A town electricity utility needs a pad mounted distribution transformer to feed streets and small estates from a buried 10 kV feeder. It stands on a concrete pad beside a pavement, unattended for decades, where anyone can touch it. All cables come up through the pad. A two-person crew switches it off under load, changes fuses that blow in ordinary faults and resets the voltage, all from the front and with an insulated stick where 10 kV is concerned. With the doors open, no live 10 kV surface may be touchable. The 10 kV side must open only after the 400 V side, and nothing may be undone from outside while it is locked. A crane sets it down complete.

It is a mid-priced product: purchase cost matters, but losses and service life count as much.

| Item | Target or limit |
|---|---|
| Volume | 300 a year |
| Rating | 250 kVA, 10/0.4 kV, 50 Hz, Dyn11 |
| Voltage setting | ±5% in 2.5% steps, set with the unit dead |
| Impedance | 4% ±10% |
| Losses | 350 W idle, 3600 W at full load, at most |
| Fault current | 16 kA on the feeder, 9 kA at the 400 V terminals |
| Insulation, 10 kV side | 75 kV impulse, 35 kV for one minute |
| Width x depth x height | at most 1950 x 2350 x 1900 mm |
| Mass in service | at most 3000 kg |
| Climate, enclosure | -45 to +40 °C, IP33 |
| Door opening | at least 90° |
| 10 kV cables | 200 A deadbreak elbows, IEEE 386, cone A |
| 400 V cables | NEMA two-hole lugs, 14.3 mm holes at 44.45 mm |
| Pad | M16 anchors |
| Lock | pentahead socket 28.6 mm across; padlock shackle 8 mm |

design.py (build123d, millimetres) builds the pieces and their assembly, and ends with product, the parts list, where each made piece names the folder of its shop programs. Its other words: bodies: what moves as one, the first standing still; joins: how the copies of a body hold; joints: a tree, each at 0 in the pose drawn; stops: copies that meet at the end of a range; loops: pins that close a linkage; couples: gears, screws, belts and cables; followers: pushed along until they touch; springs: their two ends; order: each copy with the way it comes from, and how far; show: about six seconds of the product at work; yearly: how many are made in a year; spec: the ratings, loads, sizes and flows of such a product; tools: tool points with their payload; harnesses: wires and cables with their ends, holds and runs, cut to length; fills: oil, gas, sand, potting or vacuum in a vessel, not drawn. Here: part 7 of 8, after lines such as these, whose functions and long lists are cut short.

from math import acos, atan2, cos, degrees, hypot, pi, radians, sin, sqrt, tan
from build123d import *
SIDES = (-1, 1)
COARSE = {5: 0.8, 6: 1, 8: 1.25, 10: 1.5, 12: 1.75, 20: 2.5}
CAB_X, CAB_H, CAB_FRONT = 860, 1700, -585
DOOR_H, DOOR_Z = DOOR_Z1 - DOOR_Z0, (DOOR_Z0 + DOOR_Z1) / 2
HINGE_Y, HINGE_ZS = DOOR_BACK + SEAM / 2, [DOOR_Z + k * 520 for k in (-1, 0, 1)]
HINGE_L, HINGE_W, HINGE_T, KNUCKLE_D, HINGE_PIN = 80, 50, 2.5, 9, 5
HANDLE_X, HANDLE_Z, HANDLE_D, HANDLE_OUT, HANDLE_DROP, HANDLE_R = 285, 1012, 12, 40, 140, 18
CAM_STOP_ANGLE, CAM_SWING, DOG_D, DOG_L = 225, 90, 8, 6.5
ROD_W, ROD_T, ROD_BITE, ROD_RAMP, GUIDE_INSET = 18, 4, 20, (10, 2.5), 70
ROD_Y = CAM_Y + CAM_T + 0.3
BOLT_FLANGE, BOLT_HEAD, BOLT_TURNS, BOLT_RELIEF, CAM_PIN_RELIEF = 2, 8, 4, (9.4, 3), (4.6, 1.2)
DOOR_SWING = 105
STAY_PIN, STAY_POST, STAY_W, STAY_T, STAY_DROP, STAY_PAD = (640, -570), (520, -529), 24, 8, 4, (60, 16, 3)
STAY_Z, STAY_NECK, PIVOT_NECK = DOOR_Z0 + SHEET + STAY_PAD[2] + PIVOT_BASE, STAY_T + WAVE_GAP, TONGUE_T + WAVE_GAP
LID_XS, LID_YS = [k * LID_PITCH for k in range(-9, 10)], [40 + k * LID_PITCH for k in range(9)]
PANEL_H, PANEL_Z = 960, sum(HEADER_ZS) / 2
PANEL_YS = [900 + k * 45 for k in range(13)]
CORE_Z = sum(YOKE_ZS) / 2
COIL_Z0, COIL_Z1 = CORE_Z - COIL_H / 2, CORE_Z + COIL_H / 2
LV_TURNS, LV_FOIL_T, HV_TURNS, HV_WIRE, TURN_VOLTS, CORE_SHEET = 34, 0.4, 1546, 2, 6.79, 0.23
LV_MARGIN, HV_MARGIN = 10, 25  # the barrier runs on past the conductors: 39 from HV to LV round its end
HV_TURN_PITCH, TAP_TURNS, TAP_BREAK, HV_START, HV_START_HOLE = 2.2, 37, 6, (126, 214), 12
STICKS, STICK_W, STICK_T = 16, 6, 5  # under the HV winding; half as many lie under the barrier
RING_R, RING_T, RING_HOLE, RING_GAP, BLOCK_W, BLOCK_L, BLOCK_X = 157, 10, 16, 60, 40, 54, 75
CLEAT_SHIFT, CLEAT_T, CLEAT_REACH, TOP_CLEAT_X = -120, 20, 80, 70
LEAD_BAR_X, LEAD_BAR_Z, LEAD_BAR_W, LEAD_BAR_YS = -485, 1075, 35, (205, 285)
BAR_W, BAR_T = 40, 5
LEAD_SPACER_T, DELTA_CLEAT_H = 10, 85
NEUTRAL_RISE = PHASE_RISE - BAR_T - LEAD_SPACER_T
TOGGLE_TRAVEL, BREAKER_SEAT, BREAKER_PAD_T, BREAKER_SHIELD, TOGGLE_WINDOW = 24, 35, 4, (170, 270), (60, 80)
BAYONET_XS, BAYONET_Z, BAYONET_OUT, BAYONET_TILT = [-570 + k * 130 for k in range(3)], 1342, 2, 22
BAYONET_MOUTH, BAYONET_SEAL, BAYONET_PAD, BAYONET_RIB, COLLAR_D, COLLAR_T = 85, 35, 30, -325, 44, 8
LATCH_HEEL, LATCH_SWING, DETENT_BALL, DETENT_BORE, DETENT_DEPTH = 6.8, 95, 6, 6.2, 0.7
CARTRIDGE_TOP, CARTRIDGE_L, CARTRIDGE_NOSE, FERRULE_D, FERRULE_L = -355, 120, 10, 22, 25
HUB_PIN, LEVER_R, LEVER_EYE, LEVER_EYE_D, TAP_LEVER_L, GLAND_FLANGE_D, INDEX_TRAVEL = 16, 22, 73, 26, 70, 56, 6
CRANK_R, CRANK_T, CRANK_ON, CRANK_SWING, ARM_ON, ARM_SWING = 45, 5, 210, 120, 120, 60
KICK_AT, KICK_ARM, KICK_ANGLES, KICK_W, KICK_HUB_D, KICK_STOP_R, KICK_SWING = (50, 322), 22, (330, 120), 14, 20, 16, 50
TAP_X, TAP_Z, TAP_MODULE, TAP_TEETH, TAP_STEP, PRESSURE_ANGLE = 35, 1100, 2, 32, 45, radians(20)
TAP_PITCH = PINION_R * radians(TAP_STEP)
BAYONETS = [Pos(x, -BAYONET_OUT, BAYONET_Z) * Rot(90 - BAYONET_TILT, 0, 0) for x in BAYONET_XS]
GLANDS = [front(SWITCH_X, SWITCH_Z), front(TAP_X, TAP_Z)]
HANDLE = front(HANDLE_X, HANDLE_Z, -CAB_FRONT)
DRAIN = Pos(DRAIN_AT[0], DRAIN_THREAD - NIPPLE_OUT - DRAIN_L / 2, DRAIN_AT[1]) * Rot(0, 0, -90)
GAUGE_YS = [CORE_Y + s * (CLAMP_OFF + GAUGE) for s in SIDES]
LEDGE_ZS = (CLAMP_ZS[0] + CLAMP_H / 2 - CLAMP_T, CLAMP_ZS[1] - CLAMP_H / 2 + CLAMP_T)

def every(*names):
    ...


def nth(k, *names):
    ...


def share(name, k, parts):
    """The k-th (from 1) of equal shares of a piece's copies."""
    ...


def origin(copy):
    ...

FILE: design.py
def door_copies(k):
    return nth(k, "Door rib", "Compartment plate", "Warning plate", "Jamb seal", "Stay pad", "Stay pin", "Pivot washer", "Pivot nut") + \
        nth(k, "Bond stud", "Bond lock washer", "Tie mount") + every("Bond nut")[k - 1::4] + \
        share("Hinge moving leaf", k, 2) + share("Hinge screw", k, 4) + share("Hinge nut", k, 4)


PHASES = (1, 2, 3)
CARRIER = ("Fuse carrier", "Carrier plug", "Fuse cartridge", "Carrier O-ring", "Carrier cap", "Detent spring", "Carrier pin")

bodies = {
    "tank": ["Tank floor-1"],
    "HV door": ["HV door-1", "Door pull-1", "Maker plate-1", *door_copies(1)],
    "LV door": ["LV door-1", "Handle bush-1", "Handle wave washer-1", "Lock cup-1", "Snap ring-1", "Lock plate-1", "Stop pin-1", *every("Rod guide"), *door_copies(2)],
    "door handle": every("Door handle", "Handle collar", "Latch cam", "Handle nut", "Cam pin"),
    "lower rod": ["Lower latch rod-1"],
    "upper rod": ["Upper latch rod-1"],
    "security bolt": ["Security bolt-1"],
    "HV latch": ["HV latch-1"],
    "HV stay": ["Door stay-1"],
    "LV stay": ["Door stay-2"],
    "switch handle": nth(1, "Switch shaft", "Switch crank", "Drive pin", "Spring post", "Handle hub", "Hub pin", "Switch lever") + share("Shaft O-ring", 1, 2),
    "switch rotor": ["Spring post-2", *every("Switch rotor", "Rotor arm", "Rotor hub", "Rotor pin", "Rotor shim", "Switch blade")],
    "kick block": ["Kick block-1", "Stop pin-2"],
    # Tube and pinion turn with the handle, but can slide 4 each way on its shaft
    "tap handle": ["Handle hub-2", *every("Hub pin")[1:], *share("Shaft O-ring", 2, 2),
                   *every("Tap shaft", "Tap lever", "Tap tube", "Tap pinion", "Pinion pin", "Index plunger body", "Plunger nut")],
    "index pin": ["Index plunger pin-1"],
    "tap slider": every("Tap slider", "Tap bridge", "Bridge spring"),
    "breaker toggle": ["Breaker toggle-1"],
    "drain valve": ["Drain valve lever-1"],
    **{f"bayonet {k}": nth(k, *CARRIER) for k in PHASES},
    **{f"bayonet latch {k}": nth(k, "Bayonet latch") for k in PHASES},
    **{f"latch detent {k}": nth(k, "Detent ball") for k in PHASES},
}


# ---------------------------------------------------------------- joins

def join(kind, copies, *bases):
    """Each copy to its base: the copies are shared out evenly among the bases."""
    return [[copy, bases[k * len(bases) // len(copies)], kind] for k, copy in enumerate(copies)]


joins = [
    # Tank: MAG seams, oil-tight; studs by drawn arc
    *join("weld", every("Skid", "Front plate", "Tank shell", "Floor pin", "Gusset", "Stiffener", "Rear stiffener"), "Tank floor-1"),
    *join("weld", every("Front plate", "Side rim", "Rear rim", "Gusset", "Lifting hook", "Plate carrier", "Header"), "Tank shell-1"),
    *join("weld", every("Stiffener", "Rear stiffener", "Side belt") + every("Wall bracket")[:2], "Tank shell-1"),
    *join("weld", every("Front belt") + every("Earth boss")[:6] + every("Wall bracket")[2:], "Front plate-1"),
    *join("weld", every("Front rim", "Gauge boss", "Filler boss", "Drain nipple", "Parking stand", "Drip tray", "Cable bracket"), "Front plate-1"),
    *join("weld", every("Cabinet stud", "Well stud"), "Front plate-1"),
    *join("weld", every("Side rim") * 2, "Front rim-1", "Rear rim-1"),
    *join("weld", every("Lifting hook"), *every("Side rim", "Rear rim", "Rear rim")),
    *join("weld", every("Stiffener cap"), *every("Stiffener")),
    *join("weld", every("Rear stiffener"), "Rear rim-1"),
    *join("weld", every("Front belt"), "Tank shell-1"),
    *join("weld", every("Side belt"), "Front belt-2"),
    *join("weld", every("Tray end"), "Drip tray-1"),
    *join("weld", every("Long gasket stop"), "Front rim-1", "Rear rim-1"),
    *join("weld", every("Short gasket stop"), *every("Side rim")),
    *join("weld", every("Lid stud")[:2 * len(LID_YS)], *every("Side rim")),
    *join("weld", every("Lid stud")[2 * len(LID_YS):], "Rear rim-1", "Front rim-1"),
    *join("weld", every("Lid lug"), "Lid-1"),
    *join("glue", every("Side rim", "Rear rim", "Front rim"), "Lid gasket-1"),  # gasket cement
    # Radiators: the halves are seam welded, then welded round the headers' ports
    *join("weld", every("Header cap"), *every("Header")),
    *join("weld", every("Panel half")[::2], *every("Panel half")[1::2]),
    *join("weld", every("Panel half"), "Header-1", "Header-3"),
    *join("weld", every("Panel half"), "Header-2", "Header-4"),
    *join("weld", every("Lifting fin"), "Header-2", "Header-4"),
    *[[brace, half, "weld"] for k in (1, 2) for brace in share("Radiator brace", k, 2)
      for half in share("Panel half", k, 2)[origin(brace).Z > PANEL_Z::2]],  # one bead to each panel's seam
    # Cabinet and doors: spot and plug welds; plates and buffers on adhesive film
    *join("press", every("Bond stud"), *every("HV door", "LV door", "Left side wall", "Right side wall")),
    *join("weld", every("Door rib"), "HV door-1", "LV door-1"),
    *join("weld", every("Stay pad"), "HV door-1", "LV door-1"),
    *join("weld", every("Stay pin"), *every("Stay pad")),
    *join("weld", every("Pivot pin", "Door pull"), "Barrier-1", "HV door-1"),
    ["Stop pin-1", "Lock plate-1", "weld"],
    *join("weld", every("Handle bush", "Lock cup", "Lock plate", "Rod guide"), "LV door-1"),
    ["Handle collar-1", "Door handle-1", "weld"],
    *join("glue", every("Compartment plate"), "HV door-1", "LV door-1"),
    *join("glue", every("Warning plate"), "HV door-1", "LV door-1"),
    *join("glue", every("Maker plate", "Rating plate"), "HV door-1", "Front plate-1"),
    *join("glue", every("Instruction plate"), "Front plate-1"),
    *join("glue", every("Door buffer"), "Barrier-1"),
    *join("glue", every("Tie mount"), *every("HV door", "LV door", "Left side wall", "Right side wall")),
    *join("glue", every("Door seal", "Short door seal"), *every("Long door step", "Short door step")),
    *join("glue", every("Jamb seal"), "HV door-1", "LV door-1"),
    *join("glue", every("Bayonet stop ring"), *every("Bayonet housing")),
    ["Snap ring-1", "Lock cup-1", "snap"],
    # Core and coils: edge varnish, epoxy-dotted paper and board glue
    *join("glue", every("Outer limb", "Centre limb") * 2, *every("Yoke", "Upper yoke")),  # varnish on the edges; the laps are dry and clamped
    *join("weld", every("Lifting ear"), *every("Upper front clamp", "Upper rear clamp")),  # all round the lap
    *join("glue", every("Clamp pad"), *every("Yoke", "Upper yoke")),
    *join("glue", share("Clamp pad", 1, 2), *every("Lower clamp")),  # so the core can't creep in its clamps and pull on the earth strap
    *join("glue", every("Foot pad"), *every("Core foot")),
    *join("glue", every("Phase barrier"), "Yoke-1"),
    *join("glue", every("Core tube"), *every("LV winding")),  # the foil is wound on the tube and bonds to it in the oven
    *join("glue", every("Duct stick"), *every("Barrier tube")),
    *join("glue", every("LV edge strip"), *every("LV winding") * 2),
    *join("glue", every("Lower edge strip", "Upper edge strip"), *every("HV winding") * 2),
    *[pair for ends in (every("LV edge strip"), every("Barrier tube") * 2, every("Lower edge strip", "Upper edge strip"))
      for pair in join("glue", ends, *every("Lower end ring", "Upper end ring"))],
    *join("glue", every("End block"), *every("Lower end ring", "Upper end ring")),
    *join("weld", every("Phase lead"), *every("LV winding")),  # TIG along each end of the foil, before the first turn is wound and after the last
    *join("weld", every("Neutral lead"), *every("LV winding")),
    *join("solder", every("Neutral lead"), "Star bar-1"),  # brazed by torch
    # Fittings: the resin is cast round its inserts under vacuum, not injected
    *join("overmould", every("Bushing well"), *every("Well conductor")),
    *[[f"Bayonet housing-{k}", insert, "overmould"] for k in PHASES for insert in (f"Bayonet sleeve-{k}", *share("Bayonet insert", k, 3))],
    *join("weld", every("Bail tab"), *every("Well clamp")),
    *join("glue", every("Bayonet breather"), *every("Bayonet housing")),  # epoxy
    *join("clamp", every("Fuse clip"), *every("Backup fuse")),
    *join("press", every("Carrier pin"), *every("Carrier cap")),
    *join("press", every("Hub pin"), "Switch shaft-1", *["Tap shaft-1"] * 3),
    *join("press", every("Hub pin")[:2], *every("Handle hub")),
    *join("press", every("Jaw pin"), *every("Jaw base")),
    *join("press", every("Pinion pin"), "Tap tube-1"),
    ["Pinion pin-1", "Tap pinion-1", "press"],
    *join("weld", every("Switch lever", "Tap lever"), *every("Handle hub")),
    *join("weld", every("Switch base", "Switch crank"), "Shaft gland-1", "Switch shaft-1"),
    *join("weld", every("Spring post"), "Switch crank-1", "Rotor arm-1"),
    *join("weld", ["Drive pin-1", "Stop pin-2"], "Switch crank-1", "Kick block-1"),
    ["Rotor hub-1", "Rotor arm-1", "weld"],  # in a jig that sets the square to the arm
    *join("press", every("Rotor hub", "Switch rotor"), "Rotor pin-1"),
    *join("glue", every("Rotor hub", "Switch blade"), "Switch rotor-1"),  # the square carries the torque, and epoxy fills its play
]


# ---------------------------------------------------------------- joints

X, Y, Z = Vector(1, 0, 0), Vector(0, 1, 0), Vector(0, 0, 1)
BAYONET_WAY = Vector(0, -cos(radians(BAYONET_TILT)), sin(radians(BAYONET_TILT)))
BAYONET_UNDER = X.cross(BAYONET_WAY)
BAYONET_PULL = BAYONET_MOUTH - CARTRIDGE_TOP + CARTRIDGE_L + CARTRIDGE_NOSE + 2
UNSCREWED = {"security bolt": 360 * BOLT_TURNS}
UNLATCHED = {**UNSCREWED, "door handle": CAM_SWING}
LV_OPEN = {**UNLATCHED, "LV door": DOOR_SWING}
HV_FREE = {**LV_OPEN, "HV latch": 90}
BOTH_OPEN = {**HV_FREE, "HV door": DOOR_SWING}
BLADES_OPEN = {"switch rotor": ARM_SWING}


def joint(name, kind, on, at, axis, span=None, **more):
    return {"name": name, "type": kind, "on": on, "moves": name, "at": at, "axis": axis, **({"range": span} if span else {}), **more}


joints = [
    joint("LV door", "hinge", "tank", [CAB_X + KNUCKLE_D / 2, HINGE_Y, DOOR_Z], Z, [0, DOOR_SWING], after=UNLATCHED, holds_by="hand"),
    joint("HV door", "hinge", "tank", [-CAB_X - KNUCKLE_D / 2, HINGE_Y, DOOR_Z], -Z, [0, DOOR_SWING], after=HV_FREE, holds_by="hand"),
    joint("security bolt", "screw", "LV door", origin("Lock cup-1"), -Y, [0, UNSCREWED["security bolt"]], pitch=COARSE[12]),
    joint("door handle", "hinge", "LV door", HANDLE.position, -Y, [0, CAM_SWING], after=UNSCREWED, holds_by=["Handle wave washer-1", "Latch cam-1"]),
    joint("lower rod", "hinge", "door handle", origin("Cam pin-1"), -Y),
    joint("upper rod", "hinge", "door handle", origin("Cam pin-2"), -Y),
    joint("HV stay", "hinge", "HV door", origin("Door stay-1"), Z),

    joint("LV stay", "hinge", "LV door", origin("Door stay-2"), Z),
    joint("HV latch", "hinge", "tank", origin("HV latch-1"), Y, [0, 90], after=LV_OPEN, holds_by=["Pivot wave washer-1", "HV latch-1"]),
    # The handle moves first: past 90 degrees its spring throws the rotor. Only its last 15 degrees need the blades out
    joint("switch handle", "hinge", "tank", GLANDS[0].position, -Y, [0, CRANK_SWING], after=BLADES_OPEN),
    joint("kick block", "hinge", "tank", origin("Kick block-1"), -Y, [0, KICK_SWING], after=BLADES_OPEN),
    joint("switch rotor", "hinge", "tank", origin("Switch rotor-1"), Y, [0, ARM_SWING]),
    joint("tap handle", "hinge", "tank", GLANDS[1].position, -Y, [-2 * TAP_STEP, 2 * TAP_STEP], after={"index pin": INDEX_TRAVEL}, holds_by=["Index plunger pin-1", "Tap dial-1"]),
    joint("index pin", "slide", "tap handle", origin("Index plunger pin-1"), -Y, [0, INDEX_TRAVEL]),
    joint("tap slider", "slide", "tank", origin("Tap slider-1"), X, [-2 * TAP_PITCH, 2 * TAP_PITCH]),
    joint("breaker toggle", "slide", "tank", origin("Breaker toggle-1"), -Z, [0, TOGGLE_TRAVEL], holds_by=["Breaker case-1", "Breaker toggle-1"]),
    joint("drain valve", "hinge", "tank", DRAIN.position, -Z, [0, 90], holds_by=["Drain valve body-1", "Drain valve lever-1"]),
    *[joint(f"bayonet {k}", "turn-slide", "tank", BAYONETS[k - 1].position, BAYONET_WAY, {"turn": [0, 90], "slide": [0, BAYONET_PULL]},
            after={**BOTH_OPEN, f"bayonet latch {k}": LATCH_SWING}, comes_out=True, holds_by="hand") for k in PHASES],  # held by the stick when drawn, by latch and O-ring when home
    *[joint(f"bayonet latch {k}", "hinge", f"bayonet {k}", origin(f"Carrier pin-{k}"), -X, [0, LATCH_SWING],
            holds_by=nth(k, "Detent ball", "Bayonet latch")) for k in PHASES],
    *[joint(f"latch detent {k}", "slide", f"bayonet {k}", origin(f"Detent ball-{k}"), -BAYONET_UNDER, [0, 1]) for k in PHASES],
]

loops = [
    *[{"between": [rod, "LV door"], "type": "slot", "at": [HANDLE_X, ROD_Y + ROD_T / 2, origin(guide).Z], "axis": Y, "along": Z}
      for rod, guide in zip(("lower rod", "upper rod"), every("Rod guide"))],
    *[{"between": [stay, "tank"], "type": "slot", "at": [s * STAY_POST[0], STAY_POST[1], STAY_Z + STAY_T / 2], "axis": Z,
       "along": Vector(s * (STAY_POST[0] - STAY_PIN[0]), STAY_POST[1] - STAY_PIN[1]).normalized()} for stay, s in zip(("HV stay", "LV stay"), SIDES)],
]

stops = [{"joint": name, "at": at, "between": between} for name, ends, between in [
    ("LV door", [0], ["LV door-1", "Door buffer-1"]),
    ("LV door", [DOOR_SWING], ["Door stay-2", "Stay post-2"]),
    ("HV door", [0], ["HV door-1", "Barrier-1"]),
    ("HV door", [DOOR_SWING], ["Door stay-1", "Stay post-1"]),
    ("security bolt", [0], ["Security bolt-1", "Lock cup-1"]),
    ("security bolt", [360 * BOLT_TURNS], ["Security bolt-1", "Snap ring-1"]),
    ("door handle", [0, CAM_SWING], ["Latch cam-1", "Stop pin-1"]),
    ("HV latch", [0, 90], ["HV latch-1", "Latch stop-1"]),
    *[(f"bayonet latch {k}", [at], nth(k, "Bayonet latch", name)) for k in PHASES for at, name in ((0, "Bayonet housing"), (LATCH_SWING, "Carrier cap"))],
    ("switch handle", [0, CRANK_SWING], ["Spring post-1", "Switch base-1"]),
    ("switch rotor", [0, ARM_SWING], ["Spring post-2", "Switch stop plate-1"]),
    ("kick block", [0], ["Stop pin-2", "Switch stop plate-1"]),
    ("tap slider", [-2 * TAP_PITCH, 2 * TAP_PITCH], ["Tap slider-1", "Slider pin-1"]),
] for at in ends]


# ---------------------------------------------------------------- order of assembly

def put(copies, *moves, **more):
    """One step; the moves lead from the copies' place outward."""
    step = {"put": [copies] if isinstance(copies, str) else copies, **more}
    if len(moves) == 1:
        return {**step, "from": moves[0].normalized(), "travel": moves[0].length}
    return {**step, "path": list(moves)} if moves else step


def group(name, *steps):
    return {"group": name, "steps": list(steps)}


def both_sides(copies, travel):
    half = len(copies) // 2
    return [put(copies[:half], -X * travel), put(copies[half:], X * travel)]


tank_steps = [
    put("Tank floor-1"), put(every("Skid"), Y * 700), put(every("Floor pin"), Z * 50), put("Tank shell-1", Z * 100),
    put(every("Side belt") + every("Wall bracket")[:2], -Y * 700),
    group("front plate", put("Front plate-1"), put(every("Front belt") + every("Wall bracket")[2:], Y * 60),
          put(every("Gauge boss", "Filler boss", "Drain nipple", "Parking stand", "Drip tray", "Cable bracket") + every("Earth boss")[:6], -Y * 60),
          put(every("Tray end"), -Y * 250), put(every("Cabinet stud", "Well stud"), -Y * 250)),
    put("@front plate", -Y * 100),
    put(every("Front rim", "Rear rim"), Z * 250), put(every("Side rim"), Z * 250),
    put(every("Short gasket stop"), Z * 250), put(every("Long gasket stop", "Lid stud"), Z * 250),
    *both_sides(every("Stiffener"), 150), *both_sides(every("Stiffener cap"), 150), *both_sides(every("Gusset"), 150),
    *both_sides(every("Lifting hook")[:2], 150), *both_sides(every("Plate carrier"), 150),
    put(every("Rear stiffener") + every("Lifting hook")[2:], Y * 150),
]


def radiator_steps(k):
    lower, upper = share("Header", k, 2)
    halves = share("Panel half", k, 2)
    panels = [f"panel {k}.{n + 1}" for n in range(len(PANEL_YS))]
    return [
        *[group(name, put(a), put(b, Y * 20)) for name, a, b in zip(panels, halves[::2], halves[1::2])],
        group(f"radiator {k}", put(lower), *[put("@" + name, Z * 100) for name in panels], put(upper, Z * 100),
              put(share("Header cap", k, 2), Y * 50), put(f"Lifting fin-{k}", Z * 50), *both_sides(share("Radiator brace", k, 2), 50)),
        put(f"@radiator {k}", Y * 200),
    ]


def coil_steps(k):  # sticks and barrier are laid on and wound in turn, not pushed in
    sticks = share("Duct stick", k, 3)
    return [
        group(f"coil {k}", put(f"Core tube-{k}"), put(f"Phase lead-{k}", -Y * 250), put(f"LV winding-{k}", in_place="wound"),
              put(f"Neutral lead-{k}", -Y * 250), put(every("LV edge strip")[k - 1::3], in_place="wound"),
              put(sticks[:STICKS // 2], -Z * 420), put(f"Barrier tube-{k}", -Z * 420), put(sticks[STICKS // 2:], -Z * 420),
              put(f"HV winding-{k}", in_place="wound"), put(nth(k, "Lower edge strip", "Upper edge strip"), in_place="wound"),
              put(f"Lower end ring-{k}", -Z * 50), put(f"Upper end ring-{k}", Z * 150),
              put(share("End block", k, 6), -Z * 50), put(share("End block", k + 3, 6), Z * 150)),
        put(f"@coil {k}", Z * 700),
    ]


def clamp_steps(k, clamps, *gripped):
    pads = share("Clamp pad", k, 2)
    return [put(pads[0], Z * 200), put(pads[1], Z * 200), *[put(clamp, Z * 200) for clamp in clamps], *gripped, put(share("Clamp rod", k, 2), Y * 300),
            put(share("Clamp nut", 2 * k - 1, 4), -Y * 60), put(share("Clamp nut", 2 * k, 4), Y * 60)]


tap_changer = group(
    "tap changer", put("Tap rail-1"), put(every("Tap contact", "Slider spacer"), -Y * 40), put(every("Tap washer"), Y * 30), put(share("Tap nut", 1, 2), Y * 30),
    put(every("Tap bridge"), -Y * 30), put(every("Bridge spring"), -Y * 30), put("Tap slider-1", -Y * 40), put(every("Slider pin"), -Y * 70),
    put(every("Slider washer"), Y * 30), put(every("Slider nut"), Y * 30), put("Tap pinion-1", -Y * 50), put("Tap tube-1", -Y * 80),
    put(every("Pinion pin"), X * 60), put(share("Tap nut", 2, 2), Y * 30))

fuse_board = group(
    "fuse board", put("Fuse board-1"), put(every("Clip base"), Z * 20), put(every("Fuse clip"), Z * 20), put(every("Fuse screw", "Lug screw"), Z * 90),
    *[put(every(name), -Z * 30) for name in ("Fuse washer", "Fuse spring washer", "Fuse nut")])

active_part = group(
    "active part", put("Yoke-1"), put(every("Outer limb", "Centre limb"), Z * 200), *clamp_steps(1, every("Lower clamp")),
    put(every("Foot pad"), -Z * 30), put(every("Core foot"), -Z * 30), put(every("Foot bolt"), Z * 40),
    *[step for k in PHASES for step in coil_steps(k)], put(every("Phase barrier"), Z * 650),
    put("Upper yoke-1", Z * 200), put(every("Tie rod"), Z * 700),
    group("front clamp", put("Upper front clamp-1"), put(share("Lifting ear", 1, 2), Y * 20)),
    group("rear clamp", put("Upper rear clamp-1"), put(share("Lifting ear", 2, 2), -Y * 20)),
    *clamp_steps(2, ["@front clamp", "@rear clamp"], put("Core earth strap-1", Z * 100)),
    put(every("Tapped pressure bar"), Z * 65, -Y * 200), put(every("Pressure bar")[4:], Z * 65, Y * 200),
    *[put(every("Pressure bar")[k:4:2], -Z * 65, Y * s * 200) for k, s in enumerate(SIDES)],
    put(every("Tie washer"), Z * 40), put(share("Tie nut", 2, 2), Z * 40), put(share("Tie nut", 1, 2), -Z * 40),
    put("Star bar-1", -Y * 50), put(every("Lead cleat") + every("Link bolt")[:4], -Y * 100), put(every("Tap cleat"), Y * 100),
    put(every("Lead block"), Z * 200), put(every("Lead spacer"), X * 110, -Y * 150),
    put(every("LV cleat"), Z * 80, -Y * 250), put(every("Cleat nut")[5:], -Y * 55, X * 35, Z * 200),
    put(every("Cleat washer") + share("Block washer", 1, 2), Z * 50), put(every("Cleat bolt")[:4], Z * 50, -Y * 250),
    put(every("Cleat bolt")[4:7], Z * 50, Y * 250), put(every("Cleat bolt")[7:], Z * 50, X * 35, -Y * 250), put(every("Block bolt"), Z * 120),
    put(every("Cleat nut")[:2], -Z * 20, -Y * 250), put(every("Cleat nut")[2:5], -Z * 20, Y * 250),
    put(every("Delta cleat"), -Z * 100, -Y * 150), put(share("Block washer", 2, 2), -Z * 30), put(every("Block nut"), -Z * 30),
    put(every("Rail bracket", "Fuse bearer"), Z * 50), put(every("Rail bolt")[:3], Z * 60), put(every("Rail nut")[:3], -Z * 40),
    fuse_board, put("@fuse board", Z * 50), put(every("Bearer washer"), Z * 150), put(every("Bearer bolt"), Z * 150),
    put(every("Bearer nut"), -Z * 30), put(every("Backup fuse"), Z * 80),
    tap_changer, put("@tap changer", Z * 150), put(every("Rail bolt")[3:], Y * 50), put(every("Rail washer"), -Y * 30), put(every("Rail nut")[3:], -Y * 30))


def deck_steps(k, deck):
    bases, pins, spacers, fingers = (share(name, k, 3) for name in ("Jaw base", "Jaw pin", "Contact spacer", "Contact finger"))
    return [
        group(f"deck {k}", put(deck), *[put(copies, -Y * 20) for copies in (bases, pins, fingers[::2], spacers, f"Switch blade-{k}", fingers[1::2])],
              put(share("Contact bolt", k, 3), -Y * 40), put(share("Contact washer", k, 3), Y * 30), put(share("Contact spring washer", k, 3), Y * 30),
              put(share("Contact nut", k, 6), Y * 30), put(share("Contact nut", k + 3, 6), Y * 30)),
        put(share("Deck spacer", k, 3), Y * 240), put(f"@deck {k}", Y * 200),
    ]


switch = group(
    "switch", put("Shaft gland-1"), put("Switch base-1", Y * 20),
    group("crank", put("Switch shaft-1"), put("Switch crank-1", Y * 20), put(["Spring post-1", "Drive pin-1"], Y * 40), put(share("Shaft O-ring", 1, 2), -Y * 70)),
    put("@crank", Y * 80), put(every("Switch rod"), Y * 30), put(share("Switch nut", 1, 2), -Y * 30), put(every("Mechanism spacer"), Y * 290),
    group("arm", put("Rotor arm-1"), put("Rotor hub-1", Y * 20), put("Spring post-2", -Y * 20)),
    group("kick block", put("Kick block-1"), put("Stop pin-2", Y * 20)),
    group("rotor", put("Switch stop plate-1"), put("@arm", -Y * 20), put("Rotor shim-1", Y * 20), put("Switch rotor-1", Y * 30), put("Rotor pin-1", X * 50),
          put("@kick block", -Y * 40), put("Kick pivot-1", -Y * 50), put("Kick pivot nut-1", Y * 20)),
    put("@rotor", Y * 270), put("Toggle spring-1", -X * 100),
    *[step for k, deck in zip(PHASES, every("Switch deck", "Switch end deck")) for step in deck_steps(k, deck)],
    put(share("Switch nut", 2, 2), Y * 30), put("Gland gasket-1", -Y * 70))


def bayonet_steps(k):
    return [
        group(f"bayonet housing {k}", put([f"Bayonet sleeve-{k}", *share("Bayonet insert", k, 3)]), put(f"Bayonet housing-{k}", in_place="poured"),
              put(share("Bayonet clip", k, 3), BAYONET_UNDER * 60), put(share("Bayonet screw", k, 3), BAYONET_UNDER * 30),
              put(f"Bayonet breather-{k}", Y * 30), put([f"Bayonet stop ring-{k}", f"Well gasket-{k + 3}"], -Y * 18, BAYONET_WAY * 100)),
        put(f"@bayonet housing {k}", Y * 14.5, -Z * 3, -BAYONET_WAY * 90, Y * 70, Z * 520),
        put(f"Bayonet locknut-{k}", -Y * 8.2, Z * 4, BAYONET_WAY * 100),
    ]


def carrier_steps(k):
    return [
        group(f"carrier {k}", put(f"Carrier plug-{k}"), put(f"Carrier O-ring-{k}", -BAYONET_WAY * 50), put(f"Carrier cap-{k}", BAYONET_WAY * 30),
              put(f"Fuse carrier-{k}", -BAYONET_WAY * 30), put(f"Fuse cartridge-{k}", -BAYONET_WAY * 30)),
        put(f"@carrier {k}", BAYONET_WAY * BAYONET_PULL), *[put(copy, BAYONET_UNDER * 42, BAYONET_WAY * 100) for copy in nth(k, "Detent spring", "Detent ball")],
        put(f"Bayonet latch-{k}", BAYONET_UNDER * 8, BAYONET_WAY * 100), put(f"Carrier pin-{k}", X * 45),
    ]


fitting_steps = [
    put(every("Top brace"), Z * 700), put(every("Brace washer"), Z * 50), put(every("Brace bolt"), Z * 50),
    put(every("Brace nut")[::2], -Z * 25, Y * 60, X * 50, Z * 700), put(every("Brace nut")[1::2], -Z * 25, X * 50, Z * 700),
    put(every("Bushing gasket", "Bushing stop ring"), -Y * 50), put(every("Outer insulator"), -Y * 100), put(every("Bushing cushion"), Y * 80, Z * 500),
    put(every("Inner insulator"), Y * 80, Z * 500), put(every("Bushing stem"), Y * 200, Z * 500), put(every("Stem seal"), -Y * 100),
    put(every("Cap cushion"), -Y * 100), put(every("Bushing cap"), -Y * 100), put(share("Stem nut", 1, 3), -Y * 100),
    put([f"Link bar {phase}-1" for phase in "abcn"], Y * 35, Z * 900),
    *[put(every(name)[:4], Y * 55, Z * 900) for name in ("Slot washer", "Link washer", "Link nut")],
    put(share("Stem washer", 1, 2), Y * 30, Z * 900), put(share("Stem nut", 2, 3), Y * 30, Z * 900),
    *[group(f"well {k}", put(f"Well conductor-{k}"), put(f"Bushing well-{k}", in_place="poured")) for k in PHASES],
    *[group(f"well clamp {k}", put(f"Well clamp-{k}"), put(share("Bail tab", k, 3), -Y * 20)) for k in PHASES],
    put(every("Well gasket")[:3], -Y * 60), *[put(f"@well {k}", -Y * 160) for k in PHASES], *[put(f"@well clamp {k}", -Y * 60) for k in PHASES],
    put(every("Well nut"), -Y * 40), put(every("Well insert"), -Y * 100), put(every("Well lead nut"), Y * 30, Z * 550),
    put("Lead bar-1", Y * 80, Z * 450), *[put(copy, Z * 50, Y * 60, Z * 420) for copy in every("Lead bar washer", "Lead bar bolt")],
    put("Lead bar nut-1", -Z * 25, Y * 60, X * 60, Z * 500),
    put("Gland gasket-2", Y * 100, Z * 500), put("Shaft gland-2", Y * 100, Z * 500), put("Tap dial-1", -Y * 50), put("Gland nut-2", -Y * 50),
    group("tap shaft", put("Tap shaft-1"), put(share("Shaft O-ring", 2, 2), -Y * 70)), put("@tap shaft", -Y * 220),
    put(every("Hub pin")[2:], X * 40, Y * 70, Z * 500),
    group("tap handle", put("Handle hub-2"), put("Tap lever-1", Y * 20), put(every("Index plunger body", "Index plunger pin"), -Y * 40),
          put("Plunger nut-1", Y * 25)),
    put("@tap handle", -Y * 60), put("Hub pin-2", X * 40),
    switch, put("@switch", Y * 125, Z * 420), put("Switch dial-1", -Y * 60), put("Gland nut-1", -Y * 60),
    group("switch handle", put("Handle hub-1"), put("Switch lever-1", Y * 20)), put("@switch handle", -Y * 60), put("Hub pin-1", X * 40),
    *[step for k in PHASES for step in bayonet_steps(k)], *[step for k in PHASES for step in carrier_steps(k)],
    put(every("Level gauge", "Gauge ring", "Rating plate", "Instruction plate"), -Y * 130), put(every("Level gauge nut"), Y * 100, Z * 400),
    put(every("Thermometer", "Pressure gauge", "Relief valve"), -Y * 130),
    put(every("Drain valve body", "Drain valve lever"), -Y * 50), put(every("Plug ring"), -Y * 30), put(every("Screw plug"), -Y * 40),
]


closing_steps = [
    put("Lid gasket-1", Z * 200), group("lid", put("Lid-1"), put(every("Lid lug"), Z * 50)), put("@lid", Z * 200),
    put(every("Lid washer"), Z * 50), put(every("Lid nut"), Z * 40),
]

lv_steps = [
    group("breaker", put("Breaker mount-1"), put(every("Breaker shield", "Busbar post", "Shield post"), -Y * 50),
          put(share("Post screw", 1, 2) + share("Shield screw", 1, 2), Y * 60),
          put(every("Breaker case", "Breaker pad", "Breaker toggle"), -Y * 100), put(every("Breaker screw"), -Y * 150), put(every("Breaker nut"), Y * 60)),
    put("@breaker", -Y * 150), put(every("Stud nut")[-4:], -Y * 60),
    put(every("Earth bar"), -Y * 60), put(every("Earth bolt")[:4], -Y * 40), put("Neutral earth link-1", -Y * 100),
    put(every("Outer feed bar", "Centre feed bar", "Outer outlet bar", "Centre outlet bar", "Neutral bar"), -Y * 120),
    put(every("Terminal washer") + every("Link washer")[4:] + share("Stem washer", 2, 2), -Y * 100),
    put(every("Terminal bolt") + every("Link bolt")[4:] + share("Post screw", 2, 2) + share("Stem nut", 3, 3), -Y * 100), put(every("Link nut")[4:], Y * 18),
    put("Touch shield-1", -Y * 200), put(every("Shield washer"), -Y * 40), put(share("Shield screw", 2, 2), -Y * 40),
]


def door_group(k, name, *lock):
    side = X * SIDES[k - 1]
    return group(name, put(f"{name}-1"), put(f"Door rib-{k}", Y * 40), *[put(copy, Z * 8, Y * 40) for copy in nth(k, "Stay pad", "Stay pin")],
                 put(f"Bond stud-{k}", Z * 40), *lock, put(nth(k, "Compartment plate", "Warning plate"), -Y * 60), put(nth(k, "Tie mount", "Jamb seal"), Y * 40),
                 *[put(nth(n, "Hinge fixed leaf", "Hinge moving leaf"), side * 30) for n in range(3 * k - 2, 3 * k + 1)],
                 put(share("Hinge screw", k, 4), side * 30), put(share("Hinge nut", k, 4), -side * 20, Y * 60))


def screw_steps(name, picks, way, *nut_way):
    """These of the front or rear carriage bolts from outside, then their nuts from inside."""
    return [put(every(f"{name} screw")[picks], way), put(every(f"{name} nut")[picks], *nut_way)]


def seal_steps(bar, seal):
    return [group(f"sealed {bar}", put(bar), put(seal, -Y * 20)), put(f"@sealed {bar}", Y * 100, Z * 1550)]


def hang_steps(k):
    side = X * SIDES[k - 1]
    return [put(share("Hinge screw", k + 2, 4), side * 30), put(share("Hinge nut", k + 2, 4), -side * 45, Y * 40, Z * 1400),
            *[step for name, n in (("Bond nut", k), ("Bond lock washer", k), ("Bond nut", k + 4))
              for step in (put(f"{name}-{n}", -Z * 30, Y * 60, Z * 200), put(f"{name}-{n + 2}", Y * 60, -side * 60, Z * 600))]]


cabinet_steps = [
    group("barrier", put("Barrier-1"), put(["Pivot pin-1", "Latch stop-1"], -Y * 30), put("Latch stop nut-1", Y * 30)), put("@barrier", -Y * 200),
    group("left wall", put("Left side wall-1"), put("Bond stud-3", -Y * 60), put("Tie mount-3", X * 60)), put("@left wall", -Y * 200),
    group("right wall", put("Right side wall-1"), put("Bond stud-4", -Y * 60), put("Tie mount-4", -X * 60)), put("@right wall", -Y * 200),
    put(every("Stud nut")[:-4], -Y * 40),
    *[put(copy, -Y * 50, -X * s * 60, -Y * 650) for copy, s in zip(every("Wall bond"), SIDES)], put(every("Earth bolt")[4:6], -Y * 40),
    *screw_steps("Rear", slice(-4), Y * 30, -Y * 40),
    door_group(1, "HV door", put("Door pull-1", -Y * 60), put("Maker plate-1", -Y * 60)), put("@HV door", -Y * 100), *hang_steps(1),
    put(every("HV latch", "Door buffer"), -Y * 50), *[put(copy, -Y * 50) for copy in ("Pivot wave washer-1", "Pivot washer-3", "Pivot nut-3")],
    group("door handle", put("Door handle-1"), put("Handle collar-1", Y * 60)),
    door_group(2, "LV door", put(every("Handle bush", "Lock cup"), -Y * 30), put(every("Rod guide", "Lock plate"), Y * 40), put("Stop pin-1", Y * 40),
               put("@door handle", -Y * 60), *[put(copy, Y * 40) for copy in nth(1, "Handle wave washer", "Latch cam", "Handle nut")],
               put("Lower latch rod-1", -Z * 800), put("Upper latch rod-1", Z * 620), put(every("Cam pin"), Y * 30), put("Security bolt-1", -Y * 50),
               put("Snap ring-1", -Y * 30)),
    put("@LV door", -Y * 100), *hang_steps(2),
    put(every("Sill", "Lintel"), -Y * 100),
    *[step for k, s in enumerate(SIDES) for step in screw_steps("Front", slice(k, -2, 2), -Y * 30, Y * 150, -X * s * 60, Z * 1750)],
    *[step for pair in zip(every("Long door step", "Short door step"), every("Door seal", "Short door seal")) for step in seal_steps(*pair)],
    put(share("Step screw", 1, 2), -Z * 30), put(share("Step screw", 2, 2), Z * 30),
    put("Barrier bolt-1", Z * 30), put("Barrier bolt-2", -Z * 30, Y * 100, Z * 200), put("Barrier nut-1", -Z * 30), put("Barrier nut-2", Z * 30),
    put(every("Stay post"), Z * 30, Y * 100, Z * 1500), put(every("Stay post washer"), -Z * 30), put(every("Stay post nut"), -Z * 30),
    put(every("Door stay"), Z * 20, Y * 120, Z * 1500),
    *[put(every(name)[:2] + every(name)[3:], Z * 25, Y * 120, Z * 1500) for name in ("Pivot washer", "Pivot nut")],
    put("Roof-1", Z * 100), *screw_steps("Rear", slice(-4, None), Y * 30, -Y * 300), *screw_steps("Front", slice(-2, None), -Y * 30, Y * 30),
]


# ---------------------------------------------------------------- wiring

# Supply: 10 kV, 14.4 A, 50 Hz, by elbows on the three wells. Each phase runs under oil from its well through a deck of the load-break switch,
#   a bayonet fuse (25 A) and a backup fuse (50 A) to the start of its coil; the links from finish to start close the delta (8.3 A).
# Taps: six leads from the outer layer of each HV winding to the tap changer, whose bridge joins one from each side of the break.
# Output: 400 V, 361 A, in bars: LV windings in star, bushings, main breaker, NEMA pads. The neutral is linked to the LV earth bar.
# Earth: tank by its bosses, core by one strap, each side wall by a copper bond, each door by a flexible bond to its wall; sill, lintel
#   and roof by bare, greased lands in their bolted laps; the barrier by serrated nuts. Nothing is driven, and there is no auxiliary supply.
# The sleeved 10 kV leads keep 30 from each other and over 20 from earth, and none crosses the blast from a bayonet's open end.

LEAD_WIRE, LEAD_OFF = "6 mm2 PTFE brown", 3
FINISH_SHIFT, FINISH_Z, TAP_TAPE_Z = 100, COIL_Z1 - HV_MARGIN - 2 * HV_WIRE, COIL_Z1 - 70
TAP_ZS = [CORE_Z + s * (TAP_BREAK / 2 + k * TAP_TURNS * HV_TURN_PITCH) for k in range(3) for s in SIDES]
CORNER_SHIFT, CORNER_Y, CORNER_Z = -112, 205, COIL_Z1 + RING_T + 6
DELTA_Z = COIL_Z1 + NEUTRAL_RISE - BAR_T / 2 - DELTA_CLEAT_H - LEAD_OFF
LOW_RUN_Z, HIGH_RUN_Z = LEAD_BAR_Z - LEAD_OFF, LEAD_BAR_Z + CLEAT_T + LEAD_OFF
CLEAT_Z = LEDGE_ZS[1] + CLEAT_T / 2
FRONT_RUN_Y, REAR_RUN_Y = GAUGE_YS[0] - CLEAT_REACH - LEAD_OFF, GAUGE_YS[1] + CLEAT_REACH + LEAD_OFF
FREE_LENGTHS = {  # from hold to hold
    "Line 1": (196, 351, 144), "Line 2": (294, 144), "Line 3": (210,),
    "Switched 1": (302, 139), "Switched 2": (304,), "Switched 3": (249,),
    "Fused 1": (359,), "Fused 2": (282,), "Fused 3": (301,),
    "Feed 1": (190, 331, 89), "Feed 2": (290, 129), "Feed 3": (298, 216, 129), "Coil start": (110,),
    "Delta 1": (204, 330, 330, 226), "Delta 2": (203,), "Delta 3": (203,),
    **{f"Tap {k}{n}": (256, *tail) for k in PHASES for n, tail in enumerate(((150, 135), (147, 129), (145, 216), (190,), (147, 298), (118,)), 1)},
}


def lug(copy, size, place, out):
    """A ring terminal on the face z = 0 of place."""
    return {"on": copy, "by": f"ring M{size}", "at": place.position, "row": place.z_axis.direction, "out": out.normalized()}
